**Hand-over after the customer visit: stovetop pressure canner**

The customer sells preserving equipment to households that can their own vegetables and meat. These foods need steam hotter than boiling water, so the customer wants a pressure canner for gas hobs. It expects to sell 100,000 a year.

**Load.** Seven quart jars, each 100 mm wide and 175 mm tall, or pint jars up to 130 mm tall in two layers. The jars weigh 16 kg at most. Loaded with water, the canner is carried by two hands at up to 30 kg.

**Size.** No more than 510 mm across and 400 mm high, ready to cook. Empty mass is 6.5 kg at most. It must stand steady, hot or cold.

**Pressure.** The cook chooses 34, 69 or 103 kPa, and the canner holds it unattended, never under the setting and at most 7 kPa over. The vessel must take 1.5 times its highest working pressure without permanent set.

**Safety.**
- It closes by hand, without tools, with no more than 100 N from each hand.
- It must not come open at any working pressure.
- The cook must see whether pressure remains, from 1 kPa up.
- Cooling must not leave a vacuum.
- If the steam outlet blocks, the pressure must release itself by 220 kPa, before the vessel is damaged.

Everything that steam touches must be food-safe.

**Cost.** About 30 dollars ex works.

**Maker.** A cookware factory with casting, machining, welding, presses, polishing and anodising. It has outside suppliers for rubber, plastics, springs, glass, gauges, turned parts, wire goods and standard fasteners.

# The design

**What the jars and the shelf decide**

Seven 100 mm jars, one in the middle and six round it, fill a 300 mm circle. I make the bore 305 mm. The alternative is a narrow pot with quarts in two layers, but two layers and a rack already reach 367 mm. The lid fittings take another 60 mm from the steam inlet to the top of the knob, which makes 427 mm against a limit of 400.

The wide pot is 274 mm tall. Two layers of pints end at 277 mm, under the raised crown of the lid and 19 mm below the steam inlet. Brim capacity is about 19.4 litres.

**A pot that stays on its heel**

The wall hardly works: 0.107 MPa × 152.5 / 4.5 gives 3.6 MPa. The bottom and the rim need the thickness. A flat 4.5 mm bottom, even with its edge held rigid, would sag about 1.0 mm at 107 kPa and rock on the hob. I dome it inward at 1000 mm radius, so its centre stands 9 mm clear, and it meets the wall in a 20 mm heel.

The material is aluminium 3003, which draws well. The pot weighs about 4.1 kg and the lid 1.0 kg. In stainless steel at half the thickness the two would weigh about 7.4 kg, over the limit before any handle is fitted.

**Holding down nearly nine kilonewtons**

Taking the seal's effective radius as 162 mm, the lid lifts with 0.107 × π × 162² = 8.8 kN. Six screw clamps would carry 1.5 kN each, but they add many pieces and a slow closing. The 30 dollar aim rules them out, so I form the lock from the sheet itself.

Eight lugs on the lid drop through gaps in the pot's flange and hook under eight pot lugs after a 22.5° turn. Each pair carries 1.1 kN on a radial overlap of 4.2 mm. The lid is 3 mm aluminium 5052, stronger than the pot's alloy because its lugs are thinner. A folded-in stop meets a pot lug at each end of the turn.

**Using the steam to guard the lid**

A ramp on each lid lug draws the lid down and ends in a tooth 1 mm high. At the end of the turn the teeth have passed the pot's lugs, and the gasket lifts the lid 1 mm so that they stand behind them. Opening means pressing the lid down 1 mm against the steam: 0.034 × π × 162² = 2.8 kN at the lowest setting. A separate spring latch would add pieces and could stick.

**A seal that closes easily**

A solid ring would need hard squeezing. I use a nitrile ring with two inward lips, one on the lid's ledge and one on the flange. Steam enters between them and presses them outward. The lips span 12.5 mm relaxed and 10.5 mm when locked, a squeeze of 16%. It reaches 24% while the lid rides on its teeth.

**Pressure set by weight**

A dial gauge would leave the cook adjusting the flame. Instead, a weight hangs on a vent pipe, with a cone closing a 3 mm bore of 7.07 mm². The bare regulator weighs about 27 g and lifts at 0.027 × 9.81 / 7.07 mm² = 37.5 kPa. Each 25 g ring adds 35 kPa, giving 72 and 107 kPa. The few kilopascals over each setting keep a light regulator from undercooking.

The mass hangs below the seat, so the regulator rocks without falling. The rings slide off over the 16 mm knob.

**One hole for indication, air and relief**

A silicone plug buttons into a 12 mm hole in the lid and carries a loose aluminium pin. Cold, the pin hangs low and air passes beside it. Steam raises it 3 mm until its disc seals. When the pressure has gone, the pin falls and lets air in.

If the vent blocks, the plug's thin inner lip folds and the whole plug leaves the hole. A spring valve would be more repeatable, but it costs more and its seat can stick, so I don't rely on one alone.

**Lifting thirty kilograms**

Long saucepan handles would break the 510 mm limit, so there are two short grips on the pot and two on the lid. All are phenolic, which does not melt against a hot wall.

Each pot handle carries 147 N. With the hand 45 mm out and the handle tipping about its top edge, 11 mm above the screw, the screw pulls with 147 × 45 / 11 = 600 N. A riveted stud takes the lift and receives the M5 screw. The lid handles' screws pass through the skirt outside the gasket's lips, where there is no steam to leak.

**How the volume shapes the pieces**

- **Pot:** blanked, drawn and redrawn, restruck and trimmed. The stud holes are pierced after drawing.
- **Lid:** drawn, trimmed and pierced. Cam dies then fold in the lugs and coin the ramps, teeth and countersinks. This asks for inner bend radii of at least one thickness.
- **Rack:** pressed from 2 mm sheet, with holes clear of its feet.
- **Weight rings:** blanked and pierced in one stroke from 4 mm stainless sheet.
- **Handles, gasket and plug:** compression moulded. The handles need draft and cored-out thick parts.
- **Vent pipe, air vent pin and regulator body:** turned from bar.
- **Studs and needle:** cold headed.

Screws, nuts, washers and the knob are bought to standard sizes.

**Building it from the inside out**

Studs are riveted into the pot, then its handles are screwed on. On the lid, the vent pipe and its sealing washer go in first, with the nut inside. The lid handles follow, because the gasket will cover their screw heads. Then come the plug, the pin pushed up from inside, and the gasket. The needle, body, washer and knob are joined and the rings dropped on. The rack and regulator are packed in the pot and the lid is locked.

**Check against the brief**

- **Jars:** met. The bore is 305 mm for a 300 mm circle, and pints clear the lid. The two stud heads leave only 299 mm between them, but the quarts pass them one at a time, the middle one last, and stand 45 mm below them.
- **16 kg on the rack:** met. Spread within the ring of feet, it bends the plate to about 16 MPa before allowing for holes. Even tripled at a hole's edge, that is 48 MPa, and the sheet yields at about 120 MPa hot.
- **Size:** met, at 462 mm across and 357 mm high with the regulator seated.
- **Empty mass:** met, at about 6.0 kg, which leaves 0.5 kg for the cover lock and relief valve.
- **Steady on the hob:** met, by the domed bottom. It stands 9 mm clear, and even a flat one with its edge free to tilt would sag only about 4 mm at 107 kPa.
- **Settings:** to be tested. At nominal sizes the regulator lifts at 37.5, 72 and 107 kPa, and it holds the pressure only as long as the flame keeps it rocking. The margin is thin: a bore 0.05 mm too large takes 3.5 kPa off the top setting, and one as much too small puts it 7.7 kPa over, past the 7 kPa allowed, so bores and weights are gauged. The pressure while it rocks has to be measured on small and large flames.
- **1.5 times pressure:** to be tested. In 4 mm sheet I estimate 145 MPa at the root corners of the pot's lugs at 160 kPa, which is about the sheet's yield strength and leaves no margin. The pot is therefore made of 4.5 mm sheet. This cuts the lugs' bending stress to about 145 × (4 / 4.5)² = 115 MPa and costs about 0.5 kg. Steam at 160 kPa is at about 129 °C, where the sheet yields at only about 120 MPa, so the lugs must be checked for set hot as well as cold.
- **Closing force:** to be tested; the estimate is 76 N at each handle.
- **No opening under pressure:** missed, because it holds only when the lid is turned home. A part-turned lid still seals and is not guarded, and over the first 4° it hangs on its ramps alone. The instructions say to turn until it clicks. That is not enough, and the canner would not pass UL 136 or EN 12778. The lid must get a cover lock that lets steam escape until the lid is turned home; its place and cost have to be worked out.
- **Pressure sign and vacuum:** to be tested. The pin weighs 0.48 g and by that weight alone rises at about 0.8 kPa, close to the 1 kPa allowed, then drops to let air in. Any sticking in the silicone would add to this.
- **Relief by 220 kPa:** missed. The estimate is 193 kPa nominal, but from 138 kPa greasy to 262 kPa nearly dry, while the root corners of the pot's lugs reach yield at about 160 × 145 / 115 = 202 kPa cold and 160 × 120 / 115 = 167 kPa hot, and the bottom at about 260 kPa cold and 215 kPa hot. Samples of every batch are blown. With pipe and plug both blocked, the bottom bulges out at about 310 kPa cold and 310 × 120 / 145 = 257 kPa hot, which a nearly dry plug may not prevent. The lid must also get a spring relief valve, set above 110 kPa and sized to keep the pressure below 160 kPa on the largest burner; the plug stays as its backup. The valve's seat, spring and lift have to be worked out and tried with the vent blocked.
- **Carrying 30 kg:** to be tested on the mouldings. The 600 N pull alone gives about 16 MPa in the rivet and 42 MPa in the M5 screw.
- **Food safety:** to be tested, by certificates for the rubbers and coatings.
- **100,000 a year:** not shown. The processes suit it, but press times, and mould cavities for 400,000 handles a year, have to be worked out.
- **30 dollars:** not costed. Pieces, tooling and labour must be priced before release, with the cover lock and relief valve included.

The model below has neither cover lock nor relief valve. Both hold up its release, because each keeps the lid or the pot from bursting open.

design.py (build123d, millimetres) builds the pieces and their assembly, and ends with product, the parts list, where each made piece names the folder of its shop programs. Its other words: bodies: what moves as one, the first standing still; joins: how the copies of a body hold; joints: a tree, each at 0 in the pose drawn; after: joints that move first; holds_by: the pair that keeps a setting, or hand, or load; loose: taken away before the rest moves; stops: copies that meet at the end of a range; order: each copy with the way it comes from, and how far; show: about six seconds of the product at work; set: formed after fitting; comes_out: pulls right out; bends: pressed aside as the other moves; carries: the load of its use; yearly: how many are made in a year; spec: the ratings, loads, sizes and flows of such a product; turn: leaves its place by turning.

FILE: design.py
"""Stovetop pressure canner: 19.4 litres, twist-lock lid, weighted regulator for 5, 10 and 15 psi."""
from math import asin, cos, degrees, radians, sqrt, tan

from build123d import *


# Pot
BORE, POT_H, HEEL_R = 305, 274, 20
SHEET, DISH_R = 4.5, 1000  # the bottom is domed inward: at 15 psi it stays under 60 MPa and on its heel
POT_R = BORE / 2 + SHEET
DISH_ARC = degrees(asin((POT_R - HEEL_R) / (DISH_R + HEEL_R)))
DISH_H = (DISH_R + HEEL_R) * (1 - cos(radians(DISH_ARC)))

# Lid; heights count from the foot of the skirt
LID_R, LID_H, LEDGE_R, LEDGE_H = 172, 47, 155.5, 21
CROWN_R, CROWN_ARC, CROWN_RUN = 1500, 4.8, 14
KNUCKLE_R, COVE_R, EDGE_R = 14, 3, 6
LID_T = 3  # every bend has an inner radius of one thickness or more
LID_Z = POT_H - SHEET - LID_T
SKIRT_R = LID_R - LID_T

# Twist lock: the lugs carry 8.5 kN at 15 psi
LUGS, POT_LUG_ARC, LID_LUG_ARC, PLAY = 8, 16, 21.5, 0.8
FLANGE_R, FLANGE_BEND, ROOT_R = 161, 2, 2
RAMP_L, RAMP_H = 6, 2.2
# Guard: a tooth on each lid lug rises behind the pot's lug; the lid turns back only when pressed down, which steam prevents
TOOTH_H, TOOTH_PLAY_ARC = 1, 0.7
STOP_AT, STOP_PLAY_ARC = 90, 0.05
LUG_R, LUG_PITCH = LID_R - EDGE_R, 360 / LUGS
LUG_END = LID_LUG_ARC / 2  # when locked, the lugs of pot and lid end together
TURN = LUG_PITCH / 2

# Gasket, food grade, 65 Shore A, drawn relaxed: locking squeezes its lips by 16%
GASKET_H, GASKET_W, LIP_SPAN, LIP_R, LIP_T, CLEFT_R = 6, 5, 12.5, 157.5, 1.5, 164
GASKET_ROOM = LEDGE_H - 2 * LID_T - SHEET

# Handles, about the point where their screw's axis leaves the wall.
# A row is (height, half width at the wall, half width at the tip, reach, bulge of the end).
LID_SCREW_Z, STUD_Z = 10.5, 243
RECESS_D, CORNER_R, SOFT_R, GRIP_START, GRIP_END = 10.5, 4, 1, -10, 80
LID_GRIP = [(-10.5, 20.5, 17.5, 47, 2.5), (8.5, 28, 29, 51.5, 6), (19, 25.5, 26, 48, 5.5)]
LID_GRIP_TOP, RIDGE_R, SADDLE_ARC = [(-2.5, 17), (14.5, 17.5), (38, 12), (62, 11.5)], 8, 80
PANEL_X, PANEL, PANEL_DEEP = 15.5, (23.5, 26.5, 46.5, 6), 0.4
BAND_X, BAND_R, BAND_W = 45, 60, 2.5
POT_GRIP = [(-72, 12, 7, 46, 0.5), (6, 24, 27.5, 69, 5), (16, 19, 22, 63, 4)]
POT_GRIP_TOP = [(-12, 11.5), (40, 12.5), (76, 16.5)]
TRAY_X, TRAY = 16, [(9, 14.5, 16, 56, 4), (16.5, 17.5, 19, 59, 4.5)]
# Foot and finger hollow: the curve in the middle and at each side
HOLLOW_MID = [(-14, -68), (0, -68), (12, -66), (21, -49), (28, -26), (34, -15), (42.5, -9.5), (53.5, -10), (65.5, -15.5), (78, -23)]
HOLLOW_SIDE = [(-14, -68), (-5, -68), (3, -64), (8.5, -44), (16, -21), (22, -5), (33, 3), (47, -1), (57, -12.5), (70, -28)]
HOLLOW_HALF, HOLLOW_FLOOR, HOLLOW_R = 29, -80, 2.5

# Lid handle fixing, outside the gasket's lips: countersink for ISO 10642 M4, pocket for a DIN 980 V lock nut
LID_SCREW, LID_SCREW_L, LID_SCREW_HEAD, LID_SCREW_HOLE = 4, 25, 9, 4.5
SINK_D, SINK_HOLE, SINK_PIERCED = 9.2, 5.6, 6.8  # coined 0.6 of the sheet deep, which closes the pierced hole to size
LID_SCREW_X = (SINK_D - LID_SCREW_HEAD) / 2 - LID_T
NUT_X, NUT_AF, NUT_H, NUT_DEEP, SOCKET_PLAY = 16, 7, 4.2, 6, 0.3
M4_PITCH = 0.7
# DIN 137 wave washers lock the pot handles' screws and the knob: bore, outside, height when tight
WAVE_M5, WAVE_M4, WAVE_T = (5.3, 10), (4.3, 9), 0.5
# Pot handle fixing: a riveted stud, tapped for ISO 7045 M5
POT_SCREW, POT_SCREW_L, POT_SCREW_HOLE, POT_SCREW_X, PAN_D, PAN_H = 5, 20, 5.5, 30, 9.5, 3.7
STUD_D, STUD_L, STUD_CHAMFER, STUD_SOCKET_L = 10, 20, 0.5, 21
STUD_TAP_L, STUD_DRILL_D, STUD_DRILL_L = 13, 4.2, 16
RIVET_D, RIVET_HEAD_D, RIVET_HEAD_H = 7, 11, 3
# Hollows that thin the handles' walls
DRAFT, PIN_DRAFT = 1, 0.6
POCKET_X, POCKET_PITCH, POCKET, POCKET_DEEP = 24, 24, (38, 7, 2), 18
BACK_PITCH, BACK_POCKET, BACK_DEEP = 27, (8, 14, 3), 24
FOOT_POCKET = [(-4, -36, (20, 52, 4)), (13, -29, (17, 37, 4))]

# Vent pipe; heights count from the underside of its hexagon
VENT_H, VENT_AF, VENT_HEX_H, VENT_BEVEL = 20.5, 12, 4.5, 30
NECK_D, NECK_H, VENT_HEAD_D, VENT_NOSE_R = 5.5, 12, 7.8, 1.8
WASHER_D, WASHER_BORE, WASHER_T = 14, 8.2, 1  # soft sealing ring, DIN 7603 A
VENT_BORE, SEAT_L, INLET_BORE, INLET_D, INLET_L, CROSS_D, CROSS_Z = 3, 5, 3.5, 6.5, 18, 2.5, -15
VENT_THREAD, VENT_PITCH, VENT_THREAD_L, RELIEF_L = 8, 1, 12.5, 2  # M8 x 1 for an ISO 8673 nut
VENT_HOLE, VENT_NUT_AF, VENT_NUT_H = 8.4, 13, 6.8

# Overpressure plug and air vent pin
PLUG_TILT, PLUG_D, PLUG_H, PLUG_FLAT_D, PLUG_RIM = 2.6, 15, 2.5, 7, 0.6
PIN_HEAD_D, PIN_HEAD_H, PIN_NOSE_R = 4.4, 2, 1
# 50 Shore A, drawn relaxed: steam seals the thin inner lip on the lid, and at 25 to 30 psi folds it through the hole
PLUG_HOLE, PLUG_WAIST, PLUG_LIP_D, PLUG_LIP_T, BOSS_D, BOSS_H = 12, 12.4, 14, 0.9, 11, 2
# The bore flares through the squeezed waist, which leaves the pin free
PLUG_BORE, GUIDE_L, PLUG_MOUTH, AIR_SLOT = 3.7, 1.5, 7.5, (6, 1.4)
PIN_D, PIN_DISC_D, PIN_DISC_H, PIN_LIFT = 2.8, 9.5, 1.2, 3
PIN_L = PLUG_H + LID_T + BOSS_H + PIN_LIFT

# Rack; the inner edges of its feet stand on the domed bottom
RACK_R, RACK_T, RACK_HOLE = 142, 2, 10
FEET, FEET_R, STAND_R = 8, 100, 96
FOOT_H, FOOT_FLAT, FOOT_R, FOOT_BLEND = 6, 5, 20, 8
RACK_RINGS = [(35, FEET), (68, 2 * FEET), (FEET_R, FEET), (130, 2 * FEET)]

# Regulator, stored on the rack: 27 g and two rings of 25 g hold half a psi over each setting, so that 10 gives 116 C
BODY_D, BODY_H, HUB_D, HUB_H, BRIM_D, BRIM_H, BODY_CHAMFER = 14, 21, 16, 10, 20, 2, 0.3
SOCKET_D, SOCKET_H, BODY_HOLE = 9, 18, 4.2
NEEDLE_D, NEEDLE_L = 4, 8.5  # M4 for a DIN 319 E knob
CONE_D, CONE_LAND, CONE_TIP, CONE_ANGLE = 6.5, 1.2, 1, 40
KNOB_D, KNOB_H, KNOB_TAP_L = 16, 15, 6
RING_D, RING_BORE, RING_H = 35.7, 16.5, 4
CONE_H = (CONE_D - CONE_TIP) / 2 / tan(radians(CONE_ANGLE))
SEAT_Z = SOCKET_H - CONE_LAND - (CONE_D - VENT_BORE) / 2 / tan(radians(CONE_ANGLE))

RACK_Z = DISH_H - DISH_R + sqrt((DISH_R + SHEET) ** 2 - STAND_R ** 2) + FOOT_H
VENT_Z = LID_Z + LID_H + WASHER_T
PLUG_PLACE = Pos(0, 0, LID_H - CROWN_R) * Rot(-PLUG_TILT, 0, 0) * Pos(0, 0, CROWN_R)
SEATED = VENT_Z + VENT_H - SEAT_Z - RACK_Z - RACK_T
OVER_PIPE = SEATED + BODY_H
LID_LIFT, SWING_R, SWING, JIGGLE = 110, 125, 120, 2
WORKING_BAR = 1.07
UP = (Align.CENTER, Align.CENTER, Align.MIN)
DOWN = (Align.CENTER, Align.CENTER, Align.MAX)


def sector(r0, r1, z0, z1, start, arc):
    """Part of a ring about z."""
    with BuildPart() as ring:
        with BuildSketch(Plane.XZ.rotated((0, 0, start))):
            Polygon((r0, z0), (r1, z0), (r1, z1), (r0, z1), align=None)
        revolve(axis=Axis.Z, revolution_arc=arc)
    return ring.part


def drawn_pot(flange_r):
    """The pot before its flange is trimmed."""
    with BuildPart() as shell:
        with BuildSketch(Plane.XZ):
            with BuildLine():
                dish = JernArc((0, DISH_H), (1, 0), DISH_R, -DISH_ARC)
                heel = JernArc(dish @ 1, dish % 1, HEEL_R, 90 + DISH_ARC)
                FilletPolyline(heel @ 1, (POT_R, POT_H - SHEET), (flange_r, POT_H - SHEET), radius=FLANGE_BEND)
                offset(amount=SHEET, side=Side.LEFT)
            make_face()
        revolve(axis=Axis.Z)
    return shell.part


def make_pot():
    gap = sector(FLANGE_R, LID_R, LID_Z, POT_H + SHEET, LUG_END, LUG_PITCH - POT_LUG_ARC)
    with BuildPart() as pot:
        add(drawn_pot(LUG_R))
        with PolarLocations(0, LUGS):
            add(gap, mode=Mode.SUBTRACT)
        roots, tips = pot.edges(Select.LAST).filter_by(Axis.Z).group_by(SortBy.DISTANCE)
        fillet(roots, ROOT_R)
        fillet(tips, SOFT_R)
        with Locations(Pos(0, 0, STUD_Z) * Rot(0, 90, 0)):
            Hole(RIVET_D / 2)
    return pot.part


def drawn_lid(foot_z, lug_r=None):
    """The lid's shell, with the skirt down to foot_z and, if lug_r is given, folded in that far."""
    fold = [(lug_r, foot_z)] if lug_r else []
    with BuildPart() as shell:
        with BuildSketch(Plane.XZ):
            with BuildLine():
                crown = JernArc((0, LID_H), (1, 0), CROWN_R, -CROWN_ARC)
                FilletPolyline(crown @ 1, crown @ 1 + (crown % 1) * CROWN_RUN, (LEDGE_R, LEDGE_H), (LID_R, LEDGE_H),
                               (LID_R, foot_z), *fold, radius=[KNUCKLE_R, COVE_R, EDGE_R] + [EDGE_R] * len(fold))
                offset(amount=LID_T, side=Side.RIGHT)
            make_face()
        revolve(axis=Axis.Z)
    return shell.part


def pierced_lid(shell):
    """The shell with its holes for the vent pipe and the plug."""
    with BuildPart() as lid:
        add(shell)
        Hole(VENT_HOLE / 2)
        with Locations(PLUG_PLACE):
            Hole(PLUG_HOLE / 2)
    return lid.part


def make_lid():
    with BuildPart() as gap:  # between two lugs, with the coined lead-in ramp of the next
        with BuildSketch(Plane.YZ.rotated((0, 0, LUG_END - LID_LUG_ARC))):
            Polygon((-RAMP_L, LID_T - 2 * RAMP_H), (2 * RAMP_L, LID_T + RAMP_H), (-RAMP_L, LID_T + RAMP_H), align=None)
        extrude(amount=LID_R)
        add(sector(POT_R, LID_R, -LID_T, 2 * LID_T, LUG_END - LUG_PITCH, LUG_PITCH - LID_LUG_ARC))
        Cylinder(LUG_R + PLAY, LEDGE_H, mode=Mode.INTERSECT)
    # A stop at the back, lanced and folded in level with the pot's lugs, meets one at each end of the turn
    stop = sector(POT_R, LID_R + LID_T, -LID_T, SHEET + EDGE_R,
                  STOP_AT + LUG_END + STOP_PLAY_ARC, LUG_PITCH - POT_LUG_ARC - TURN - 2 * STOP_PLAY_ARC)
    # A tooth runs up into the fold's corner, which keeps the lid centred while it turns
    tooth = drawn_lid(TOOTH_H, FLANGE_R + ROOT_R) & sector(POT_R, LID_R - LID_T / 2, 0, TOOTH_H + EDGE_R, LUG_END - LID_LUG_ARC,
                                                           LID_LUG_ARC - POT_LUG_ARC - TOOTH_PLAY_ARC)
    with BuildPart() as lid:
        add(drawn_lid(0, FLANGE_R + PLAY))
        with PolarLocations(0, LUGS):
            add(tooth)
            add(gap.part, mode=Mode.SUBTRACT)
        add(stop, mode=Mode.SUBTRACT)
        add(drawn_lid(SHEET, FLANGE_R + ROOT_R) & stop)
        with PolarLocations(SKIRT_R, 2), Locations(Pos(0, 0, LID_SCREW_Z) * Rot(0, -90, 0)):
            CounterSinkHole(SINK_HOLE / 2, SINK_D / 2, depth=LID_T, counter_sink_angle=90)
    return pierced_lid(lid.part)


def make_gasket():
    with BuildPart() as gasket:
        with BuildSketch(Plane.XZ) as section:
            Polygon((CLEFT_R, 0), (SKIRT_R, 0), (SKIRT_R, GASKET_H / 2), (SKIRT_R - GASKET_W, GASKET_H / 2),
                    (LIP_R + LIP_T, LIP_SPAN / 2), (LIP_R, LIP_SPAN / 2), (LIP_R, LIP_SPAN / 2 - LIP_T), align=None)
            mirror(about=Plane.XZ)
            fillet(section.vertices().group_by(Axis.X)[-1], SOFT_R)
            fillet(section.vertices().group_by(Axis.X)[0], SOFT_R / 2)
            fillet(section.vertices().sort_by_distance((CLEFT_R, 0))[0], SOFT_R / 2)
        revolve(axis=Axis.Z)
    return gasket.part


def plan(root, tip, reach, bulge, start):
    """A handle's outline from above: straight flanks and an arched end."""
    back = root + (tip - root) * start / reach
    with BuildSketch() as outline:
        with BuildLine():
            Polyline((reach, tip), (start, back), (start, -back), (reach, -tip))
            ThreePointArc((reach, -tip), (reach + bulge, 0), (reach, tip))
        make_face()
        fillet(outline.vertices().group_by(Axis.X)[-1], CORNER_R)
    return outline.sketch


def grip(rows, start=GRIP_START):
    """A block through the outlines of the rows, creased at each."""
    with BuildPart() as block:
        loft([Pos(0, 0, z) * plan(*sizes, start) for z, *sizes in rows], ruled=True)
    return block.part


def core_pin(d, x0, x1):
    """A drafted hole on a handle's screw axis, d across at x0."""
    mouth = d / 2 + abs(x1 - x0) * tan(radians(PIN_DRAFT))
    with BuildPart() as pin:
        with BuildSketch():
            Polygon((x0, 0), (x1, 0), (x1, mouth), (x0, d / 2), align=None)
        revolve(axis=Axis.X)
    return pin.part


def lid_handle_body():
    axis, ledge = Axis((-LID_R, 0, 0), (0, 0, 1)), LEDGE_H - LID_SCREW_Z
    inner, ridge, hollow, outer = LID_GRIP_TOP
    with BuildPart() as ring:  # saddle, ridge and thumb hollow run round the lid's axis
        with BuildSketch(Plane.XZ) as section:
            with BuildLine():
                Polyline(outer, (outer[0], -LEDGE_H), (0, -LEDGE_H), (0, ledge - EDGE_R))
                saddle = JernArc((0, ledge - EDGE_R), (0, 1), EDGE_R, SADDLE_ARC)
                Polyline(saddle @ 1, inner, ridge)
                ThreePointArc(ridge, hollow, outer)
            make_face()
            fillet(section.vertices().sort_by(Axis.Y)[-1], RIDGE_R)
        revolve(axis=axis)
    side_view = ring.part.rotate(axis, 180)
    with BuildPart() as panel:  # sunk, and crossed by a smooth band
        with BuildSketch(Plane.XY.offset(ledge)):
            add(plan(*PANEL, 0))
            with Locations((-LID_R, 0)):
                Circle(LID_R + PANEL_X, mode=Mode.SUBTRACT)
            with BuildLine(mode=Mode.PRIVATE) as band:
                CenterArc((BAND_X - BAND_R, 0), BAND_R, -45, 90)
            SlotArc(band.edge(), BAND_W, mode=Mode.SUBTRACT)
        extrude(amount=ledge)
        add(Pos(0, 0, -PANEL_DEEP) * side_view, mode=Mode.SUBTRACT)
    with BuildPart() as handle:
        add(grip(LID_GRIP))
        fillet(handle.faces().sort_by(Axis.Z)[0].edges().sort_by(Axis.X)[1:], 2 * SOFT_R)
        add(side_view, mode=Mode.INTERSECT)
        fillet(handle.edges(Select.NEW).sort_by(Axis.X)[-1], SOFT_R)
        add(panel.part, mode=Mode.SUBTRACT)
        with BuildSketch(Plane.XY.offset(-LID_SCREW_Z)), Locations((POCKET_X, 0)), GridLocations(0, POCKET_PITCH, 1, 2):
            RectangleRounded(*POCKET)
        extrude(amount=POCKET_DEEP, taper=DRAFT, mode=Mode.SUBTRACT)
    return handle.part


def lid_handle_cores():
    """The screw's hole from the saddle, and the end recess with its nut pocket."""
    with BuildPart() as recess:
        add(core_pin(RECESS_D, NUT_X + NUT_DEEP, GRIP_END))
        with BuildSketch(Plane.YZ.offset(NUT_X)):
            RegularPolygon((NUT_AF + SOCKET_PLAY) / 2, 6, major_radius=False)
        extrude(amount=NUT_DEEP, taper=-DRAFT)
    return core_pin(LID_SCREW_HOLE, NUT_X, -SHEET), recess.part


def make_lid_handle():
    with BuildPart() as handle:
        add(lid_handle_body())
        add(lid_handle_cores(), mode=Mode.SUBTRACT)
    return handle.part


def pot_handle_body():
    with BuildPart() as handle:
        add(grip(POT_GRIP))
        for y, curve in ((-HOLLOW_HALF, HOLLOW_SIDE), (0, HOLLOW_MID), (HOLLOW_HALF, HOLLOW_SIDE)):
            with BuildSketch(Plane.XZ.offset(y)):
                with BuildLine():
                    Spline(*curve)
                    Polyline(curve[-1], (curve[-1][0], HOLLOW_FLOOR), (curve[0][0], HOLLOW_FLOOR), curve[0])
                make_face()
        loft(mode=Mode.SUBTRACT)
        fillet(handle.edges(Select.NEW).sort_by(Axis.X)[1:], HOLLOW_R)
        with BuildSketch(Plane.XZ):  # the top sweeps up toward the tip
            with BuildLine():
                ThreePointArc(*POT_GRIP_TOP)
                offset(amount=2 * SHEET, side=Side.LEFT)
            make_face()
        extrude(amount=HOLLOW_HALF, both=True, mode=Mode.SUBTRACT)
        fillet(handle.faces().sort_by(Axis.Z)[-1].edges().sort_by(Axis.X)[1:], SOFT_R)
        add(grip(TRAY, TRAY_X), mode=Mode.SUBTRACT)
        with Locations((-POT_R, 0, 0)):  # the back saddles the wall, so one screw holds it
            Cylinder(POT_R, POT_H, rotation=(0, 0, 180), mode=Mode.SUBTRACT)
    return handle.part


def pot_handle_cores():
    """The stud's socket with the hollows in the back, and the end recess with the screw's hole."""
    with BuildPart() as back:
        add(core_pin(STUD_D + SOCKET_PLAY, STUD_SOCKET_L, -SHEET))
        for x, z, outline in FOOT_POCKET:
            with BuildSketch(Plane.YZ.offset(x)), Locations((0, z)):
                RectangleRounded(*outline)
        loft()
        with BuildSketch(Plane.YZ.offset(-SHEET)), GridLocations(BACK_PITCH, 0, 2, 1):
            RectangleRounded(*BACK_POCKET)
        extrude(amount=BACK_DEEP, taper=DRAFT)
    with BuildPart() as recess:
        add(core_pin(POT_SCREW_HOLE, STUD_SOCKET_L, POT_SCREW_X))
        add(core_pin(RECESS_D, POT_SCREW_X, GRIP_END))
    return back.part, recess.part


def make_pot_handle():
    with BuildPart() as handle:
        add(pot_handle_body())
        add(pot_handle_cores(), mode=Mode.SUBTRACT)
    return handle.part


def stud_blank(tail_d, tail_l):
    """The stud without its riveted head; the shoulder lies on z = 0."""
    with BuildPart() as stud:
        Cylinder(STUD_D / 2, STUD_L, align=UP)
        chamfer(stud.edges().sort_by(Axis.Z)[-1], STUD_CHAMFER)
        Cylinder(tail_d / 2, tail_l, align=DOWN)
        with Locations((0, 0, STUD_L)):
            CounterBoreHole(STUD_DRILL_D / 2, POT_SCREW / 2, STUD_TAP_L, STUD_DRILL_L)
    return stud.part


def make_handle_stud():
    with BuildPart() as stud:
        with Locations((0, 0, -SHEET)):  # the head, upset steam-tight against the bore
            Cylinder(RIVET_HEAD_D / 2, 2 * RIVET_HEAD_H)
        fillet(stud.edges().sort_by(Axis.Z)[0], 2 * SOFT_R)
        with Locations((0, 0, -POT_R)):
            Cylinder(BORE / 2, 2 * RIVET_HEAD_D, rotation=(0, 90, 0), mode=Mode.INTERSECT)
        add(stud_blank(RIVET_D, SHEET + RIVET_HEAD_H / 2))
    return stud.part


def make_vent_pipe():
    step, lead = (VENT_HEAD_D - NECK_D) / 2, (VENT_THREAD - INLET_D) / 2
    bevel = (WASHER_D - VENT_AF) / 2 * tan(radians(VENT_BEVEL))
    with BuildPart() as pipe:
        with BuildSketch(Plane.XZ) as section:
            Polygon((INLET_BORE / 2, -INLET_L), (INLET_D / 2, -INLET_L), (INLET_D / 2, -VENT_THREAD_L),
                    (VENT_THREAD / 2, lead - VENT_THREAD_L), (VENT_THREAD / 2, -RELIEF_L), (INLET_D / 2, -RELIEF_L),
                    (INLET_D / 2, 0), (WASHER_D / 2, 0), (WASHER_D / 2, VENT_HEX_H - bevel), (VENT_AF / 2, VENT_HEX_H),
                    (NECK_D / 2, VENT_HEX_H), (NECK_D / 2, NECK_H), (VENT_HEAD_D / 2, NECK_H + step),
                    (VENT_HEAD_D / 2, VENT_H), (VENT_BORE / 2, VENT_H), (VENT_BORE / 2, VENT_H - SEAT_L),
                    (INLET_BORE / 2, VENT_H - SEAT_L), align=None)
            fillet(section.vertices().group_by(Axis.Y)[-1].sort_by(Axis.X)[-1], VENT_NOSE_R)
        revolve(axis=Axis.Z)
        with BuildSketch():
            RegularPolygon(VENT_AF / 2, 6, major_radius=False)
        extrude(amount=VENT_H, both=True, mode=Mode.INTERSECT)
        with Locations(Pos(0, 0, CROSS_Z) * Rot(90, 0, 0)):
            Hole(CROSS_D / 2)
    return pipe.part

def make_overpressure_plug():
    under, lip = -LID_T - BOSS_H, -LID_T - PLUG_LIP_T
    with BuildPart() as plug:
        with BuildSketch(Plane.XZ):
            with BuildLine():
                line = Polyline((PLUG_FLAT_D / 2, PLUG_H), (PLUG_BORE / 2, PLUG_H), (PLUG_BORE / 2, PLUG_H - GUIDE_L),
                                (PLUG_MOUTH / 2, under), (BOSS_D / 2, under), (PLUG_HOLE / 2, lip), (PLUG_LIP_D / 2, lip),
                                (PLUG_LIP_D / 2, -LID_T), (PLUG_WAIST / 2, -LID_T), (PLUG_WAIST / 2, 0), (PLUG_D / 2, 0),
                                (PLUG_D / 2, PLUG_RIM))
                RadiusArc(line @ 0, line @ 1, PLUG_D / 2)
            make_face()
        revolve(axis=Axis.Z)
        with BuildSketch():  # air passes beside the pin until its disc rises
            SlotOverall(*AIR_SLOT)
        extrude(amount=PIN_L, both=True, mode=Mode.SUBTRACT)
    return plug.part

def make_air_vent_pin():
    with BuildPart() as pin:
        Cylinder(PIN_HEAD_D / 2, PIN_HEAD_H, align=UP)
        fillet(pin.edges().sort_by(Axis.Z)[-1], PIN_NOSE_R)
        Cylinder(PIN_D / 2, PIN_L, align=DOWN)
        with Locations((0, 0, -PIN_L)):
            Cylinder(PIN_DISC_D / 2, PIN_DISC_H, align=DOWN)
    return pin.part


def pressed_rack(radius):
    """The disc with its embossed feet; its underside lies on z = 0."""
    rim = FOOT_R + FOOT_BLEND / 2
    with BuildPart() as foot:
        with BuildSketch(Plane.XZ):
            with BuildLine():
                FilletPolyline((0, -FOOT_H), (FOOT_FLAT, -FOOT_H), (FOOT_R, 0), (rim, 0), radius=FOOT_BLEND)
                offset(amount=RACK_T, side=Side.LEFT)
            make_face()
        revolve(axis=Axis.Z)
    with BuildPart() as disc:
        Cylinder(radius, RACK_T, align=UP)
        with PolarLocations(FEET_R, FEET):
            Hole(rim)
            add(foot.part)
    return disc.part


def make_rack():
    with BuildPart() as rack:
        add(pressed_rack(RACK_R))
        for radius, count in RACK_RINGS:
            with PolarLocations(radius, count, 180 / count):
                Hole(RACK_HOLE / 2)
    return rack.part


def make_regulator_body():
    with BuildPart() as body:
        Cylinder(BRIM_D / 2, BRIM_H, align=UP)
        Cylinder(HUB_D / 2, HUB_H, align=UP)
        chamfer(body.edges().sort_by(Axis.Z)[-1], BODY_CHAMFER)
        Cylinder(BODY_D / 2, BODY_H, align=UP)
        chamfer(body.edges().sort_by(Axis.Z)[-1], BODY_CHAMFER)
        with Locations(Rot(180, 0, 0)):
            CounterBoreHole(BODY_HOLE / 2, SOCKET_D / 2, SOCKET_H)
    return body.part


def make_regulator_needle():
    with BuildPart() as needle:
        Cylinder(NEEDLE_D / 2, NEEDLE_L, align=UP)
        Cylinder(CONE_D / 2, CONE_LAND, align=DOWN)
        with Locations((0, 0, -CONE_LAND)):
            Cone(CONE_TIP / 2, CONE_D / 2, CONE_H, align=DOWN)
    return needle.part


def make_weight_ring():
    with BuildPart() as ring:
        Cylinder(RING_D / 2, RING_H, align=UP)
        Hole(RING_BORE / 2)
    return ring.part


def make_knob():
    """Ball knob with a threaded metal bush, DIN 319 E."""
    with BuildPart() as knob:
        with Locations((0, 0, KNOB_H - KNOB_D / 2)):
            Sphere(KNOB_D / 2)
        split(bisect_by=Plane.XY)
        Hole(NEEDLE_D / 2, KNOB_TAP_L)
    return knob.part


def make_washer(bore, outside, thickness):
    with BuildPart() as washer:
        Cylinder(outside / 2, thickness, align=UP)
        Hole(bore / 2)
    return washer.part


def make_nut(d, across_flats, height):
    with BuildPart() as nut:
        with BuildSketch():
            RegularPolygon(across_flats / 2, 6, major_radius=False)
        extrude(amount=height)
        Hole(d / 2)
    return nut.part


def make_lid_screw():
    """Countersunk socket screw, ISO 10642."""
    with BuildPart() as screw:
        Cylinder(LID_SCREW / 2, LID_SCREW_L, align=DOWN)
        Cone(LID_SCREW / 2, LID_SCREW_HEAD / 2, (LID_SCREW_HEAD - LID_SCREW) / 2, align=DOWN)
        with BuildSketch():
            RegularPolygon(2.5 / 2, 6, major_radius=False)
        extrude(amount=-1.8, mode=Mode.SUBTRACT)
    return screw.part


def make_pot_screw():
    """Pan head screw with cross recess, ISO 7045."""
    with BuildPart() as screw:
        Cylinder(PAN_D / 2, PAN_H, align=UP)
        fillet(screw.edges().sort_by(Axis.Z)[-1], PAN_H / 2)
        with BuildSketch(Plane.XY.offset(PAN_H)), PolarLocations(0, 2, angular_range=180):
            Rectangle(POT_SCREW, 1)
        extrude(amount=-PAN_H / 2, mode=Mode.SUBTRACT)
        Cylinder(POT_SCREW / 2, POT_SCREW_L, align=DOWN)
    return screw.part


if __name__ == "__main__":
    lid, regulator = Pos(0, 0, LID_Z), Pos(0, 0, RACK_Z + RACK_T)
    outward, inward = Rot(0, 90, 0), Rot(0, -90, 0)
    on_wall = [Rot(0, 0, a) * Pos(POT_R, 0, STUD_Z) for a in (0, 180)]
    on_skirt = [lid * Rot(0, 0, a) * Pos(LID_R, 0, LID_SCREW_Z) for a in (0, 180)]
    pot_handle, stud, pot_screw = make_pot_handle(), make_handle_stud(), make_pot_screw()
    lid_handle, lid_screw, nut = make_lid_handle(), make_lid_screw(), make_nut(LID_SCREW, NUT_AF, NUT_H)
    ring, washer = make_weight_ring(), make_washer(*WAVE_M5, WAVE_T)
    assembly = Compound(children=[
        Location() * make_pot(),  # Pot-1
        *[place * outward * stud for place in on_wall],  # Handle stud
        *[place * pot_handle for place in on_wall],  # Pot handle
        *[place * Pos(POT_SCREW_X, 0, 0) * outward * washer for place in on_wall],  # Handle washer
        *[place * Pos(POT_SCREW_X + WAVE_T, 0, 0) * outward * pot_screw for place in on_wall],  # Pot screw
        Pos(0, 0, RACK_Z) * make_rack(),  # Rack-1
        lid * make_lid(),  # Lid-1
        Pos(0, 0, POT_H + GASKET_ROOM / 2) * make_gasket(),  # Gasket-1
        *[place * lid_handle for place in on_skirt],  # Lid handle
        *[place * Pos(LID_SCREW_X, 0, 0) * inward * lid_screw for place in on_skirt],  # Lid screw
        *[place * Location(Plane.YZ.offset(NUT_X)) * nut for place in on_skirt],  # Handle nut
        lid * Pos(0, 0, LID_H) * make_washer(WASHER_BORE, WASHER_D, WASHER_T),  # Sealing washer-1
        Pos(0, 0, VENT_Z) * make_vent_pipe(),  # Vent pipe-1
        lid * Pos(0, 0, LID_H - LID_T - VENT_NUT_H) * make_nut(VENT_THREAD, VENT_NUT_AF, VENT_NUT_H),  # Vent nut-1
        lid * PLUG_PLACE * make_overpressure_plug(),  # Overpressure plug-1
        lid * PLUG_PLACE * Pos(0, 0, PLUG_H) * make_air_vent_pin(),  # Air vent pin-1
        regulator * make_regulator_body(),  # Regulator body-1
        regulator * Pos(0, 0, SOCKET_H) * make_regulator_needle(),  # Regulator needle-1
        regulator * Pos(0, 0, BODY_H) * make_washer(*WAVE_M4, WAVE_T),  # Knob washer-1
        regulator * Pos(0, 0, BODY_H + WAVE_T) * make_knob(),  # Knob-1
        *[regulator * Pos(0, 0, BRIM_H + k * RING_H) * ring for k in range(2)],  # Weight ring
    ])

X, Z = Vector(1, 0, 0), Vector(0, 0, 1)
SIDES = [(1, X), (2, -X)]
PLUG_AXIS = Axis.Z.located(Pos(0, 0, LID_Z) * PLUG_PLACE)
ALUMINIUM = {"material": "aluminium 3003-H14", "finish": "aluminium"}
STAINLESS = {"material": "stainless steel 304", "finish": "stainless steel"}
PHENOLIC = {"material": "bakelite", "finish": "#0c0c0e plastic"}
RING_JOINT = {"type": "slide", "on": "regulator", "at": [0, 0, RACK_Z], "axis": Z, "range": [0, BODY_H + KNOB_H], "loose": True}

product = {
    "name": "Pressure canner",
    "yearly": 100000,
    "pieces": {
        "Pot": {"folder": "pot", **ALUMINIUM},
        "Lid": {"folder": "lid", "material": "aluminium 5052-H32", "finish": "aluminium"},
        "Rack": {"folder": "rack", **ALUMINIUM},
        "Gasket": {"folder": "gasket", "material": "rubber NBR", "finish": "black rubber"},
        "Pot handle": {"folder": "pot_handle", **PHENOLIC},
        "Lid handle": {"folder": "lid_handle", **PHENOLIC},
        "Handle stud": {"folder": "handle_stud", "material": "aluminium 5052-H32", "finish": "aluminium", "set": True},
        "Vent pipe": {"folder": "vent_pipe", "material": "stainless steel 303", "finish": "blackened steel"},
        "Overpressure plug": {"folder": "overpressure_plug", "material": "silicone", "finish": "black rubber"},
        "Air vent pin": {"folder": "air_vent_pin", "material": "aluminium 6061-T6", "finish": "aluminium"},
        "Regulator body": {"folder": "regulator_body", "material": "stainless steel 303", "finish": "stainless steel"},
        "Regulator needle": {"folder": "regulator_needle", **STAINLESS},
        "Weight ring": {"folder": "weight_ring", **STAINLESS},
        "Knob": {"bought": "ball knob DIN 319 E 16 M4, stainless bush", **PHENOLIC, "grams": 4,
                 "threads": [{"male": False, "d": NEEDLE_D, "pitch": M4_PITCH, "from": [0, 0, 0], "to": [0, 0, KNOB_TAP_L]}]},
        "Sealing washer": {"bought": "sealing ring DIN 7603 A 8 x 14 x 1", "material": "aluminium", "finish": "aluminium", "grams": 0.3},
        "Vent nut": {"bought": "ISO4032 M8x1", **STAINLESS},  # with this pitch it is sold as ISO 8673
        "Handle nut": {"bought": "all-metal lock nut DIN 980 V M4", **STAINLESS, "grams": 1,
                       "threads": [{"male": False, "d": LID_SCREW, "pitch": M4_PITCH, "from": [0, 0, 0], "to": [0, 0, NUT_H]}]},
        "Lid screw": {"bought": "ISO10642 M4x25", **STAINLESS},
        "Pot screw": {"bought": "ISO7045 M5x20", **STAINLESS},
        "Handle washer": {"bought": "DIN137 M5", **STAINLESS},
        "Knob washer": {"bought": "DIN137 M4", **STAINLESS},
    },
    "bodies": {
        "pot": ["Pot-1"],
        "gasket": ["Gasket-1"],
        "lid": ["Lid-1", "Sealing washer-1", "Vent pipe-1", "Vent nut-1", "Overpressure plug-1",
                *[f"{name}-{n}" for name in ("Lid handle", "Lid screw", "Handle nut") for n in (1, 2)]],
        "pin": ["Air vent pin-1"],
        "regulator": ["Regulator body-1", "Regulator needle-1", "Knob washer-1", "Knob-1"],
        "lower ring": ["Weight ring-1"],
        "upper ring": ["Weight ring-2"],
    },
    "joins": [
        ["Handle stud-1", "Pot-1", "stake"], ["Handle stud-2", "Pot-1", "stake"],
        ["Overpressure plug-1", "Lid-1", "snap"], ["Rack-1", "Pot-1", "rests"],
    ],
    "joints": [
        {"name": "lift", "type": "slide", "on": "pot", "moves": "gasket", "at": [0, 0, POT_H], "axis": Z,
         "range": [-TOOTH_H, LID_LIFT], "after": {"twist": TURN}, "comes_out": True, "holds_by": "hand"},
        {"name": "twist", "type": "hinge", "on": "gasket", "moves": "lid", "at": [0, 0, POT_H], "axis": Z,
         "range": [0, TURN], "after": {"lift": -TOOTH_H}, "holds_by": ["Gasket-1", "Lid-1"]},
        {"name": "pin", "type": "slide", "on": "lid", "moves": "pin", "at": PLUG_AXIS.position, "axis": PLUG_AXIS.direction,
         "range": [0, PIN_LIFT], "holds_by": "load"},
        {"name": "regulator", "type": "turn-slide", "on": "pot", "moves": "regulator", "at": [0, -SWING_R, RACK_Z], "axis": Z,
         "range": {"slide": [0, OVER_PIPE], "turn": [0, SWING]}, "loose": True,
         "after": {"twist": TURN, "lift": LID_LIFT, "regulator.slide": POT_H}},
        # The rings come off over the knob: one for 10 psi, both for 5 psi.
        {"name": "upper ring", **RING_JOINT, "moves": "upper ring"},
        {"name": "lower ring", **RING_JOINT, "moves": "lower ring", "after": {"upper ring": BODY_H + KNOB_H}},
    ],
    "stops": [
        *[{"joint": "twist", "at": end, "between": ["Lid-1", "Pot-1"]} for end in (0, TURN)],
        *[{"joint": "pin", "at": end, "between": ["Air vent pin-1", "Overpressure plug-1"]} for end in (0, PIN_LIFT)],
    ],
    "bends": [["Gasket-1", "Pot-1"]],  # the lower lip gives as the lid is pressed down
    "order": [
        {"put": ["Pot-1"]},
        *[{"put": [f"{name}-{n}"], "from": way, "travel": 80}
          for name in ("Handle stud", "Pot handle", "Handle washer", "Pot screw") for n, way in SIDES],
        {"put": ["Rack-1"], "from": Z, "travel": POT_H},
        {"group": "regulator", "steps": [
            {"put": ["Regulator body-1"]},
            {"put": ["Regulator needle-1"], "from": -Z, "travel": 30},
            *[{"put": [copy], "from": Z, "travel": 40} for copy in ("Knob washer-1", "Knob-1", "Weight ring-1", "Weight ring-2")]]},
        {"put": ["@regulator"], "from": Z, "travel": POT_H},
        {"group": "lid", "steps": [
            {"put": ["Lid-1"]},
            {"put": ["Sealing washer-1"], "from": Z, "travel": 20},
            {"put": ["Vent pipe-1"], "from": Z, "travel": 30},
            {"put": ["Vent nut-1"], "from": -Z, "travel": 50},
            *[{"put": [f"{name}-{n}"], "from": way * sign, "travel": 50}
              for name, sign in (("Lid handle", 1), ("Handle nut", 1), ("Lid screw", -1)) for n, way in SIDES],
            {"put": ["Overpressure plug-1"], "from": PLUG_AXIS.direction, "travel": 20},
            {"put": ["Air vent pin-1"], "from": -PLUG_AXIS.direction, "travel": 50},
            {"put": ["Gasket-1"], "from": -Z, "travel": 30}]},
        # The lid is held down by the height of its teeth while it turns, and then springs up
        {"put": ["@lid"], "from": Z, "travel": 40, "turn": {"at": [0, 0, 0], "axis": Z, "angle": TURN}},
    ],
    "show": [
        {"move": {"lift": -TOOTH_H}, "seconds": 0.2},
        {"move": {"twist": TURN}, "seconds": 0.6},
        {"move": {"lift": LID_LIFT, "regulator.slide": POT_H}, "seconds": 0.9},
        {"move": {"regulator.turn": SWING}, "seconds": 0.6},
        {"move": {"lift": -TOOTH_H, "regulator.slide": OVER_PIPE}, "seconds": 0.8},
        {"move": {"twist": 0}, "seconds": 0.6},
        {"move": {"lift": 0}, "seconds": 0.1},
        {"move": {"regulator.turn": 0}, "seconds": 0.6},
        {"move": {"regulator.slide": SEATED}, "seconds": 0.5},
        {"move": {"pin": PIN_LIFT}, "seconds": 0.4},
        *[{"move": {"regulator.slide": SEATED + rise}, "seconds": 0.2} for rise in (JIGGLE, 0) * 3],
    ],
    "carries": [{"on": ["Rack-1"], "newtons": 160}],  # twenty full pint jars in two layers; seven quarts weigh 100 N
    "spec": {
        "size": [462, 344, 335],
        "grams": 6000,
        "loads": [{"in": "Pot-1", "bar": WORKING_BAR}, {"in": "Lid-1", "bar": WORKING_BAR}, {"joint": "twist", "newtons": 200},
                  *[{"on": f"Pot handle-{n}", "newtons": 180, "way": Z, "at": way * 200 + Z * 234} for n, way in SIDES]],
        # Steam rises in the pipe, passes the needle and leaves down the regulator's socket.
        "flows": [{"of": "steam", "bar": WORKING_BAR, "bore": 2.4,
                   "in": [0, 0, VENT_Z + CROSS_Z], "out": [(SOCKET_D + NECK_D) / 4, 0, VENT_Z + NECK_H],
                   "open": {"pin": PIN_LIFT, "regulator.slide": SEATED + JIGGLE},
                   "shut": {"pin": PIN_LIFT, "regulator.slide": SEATED}}],
    },
}
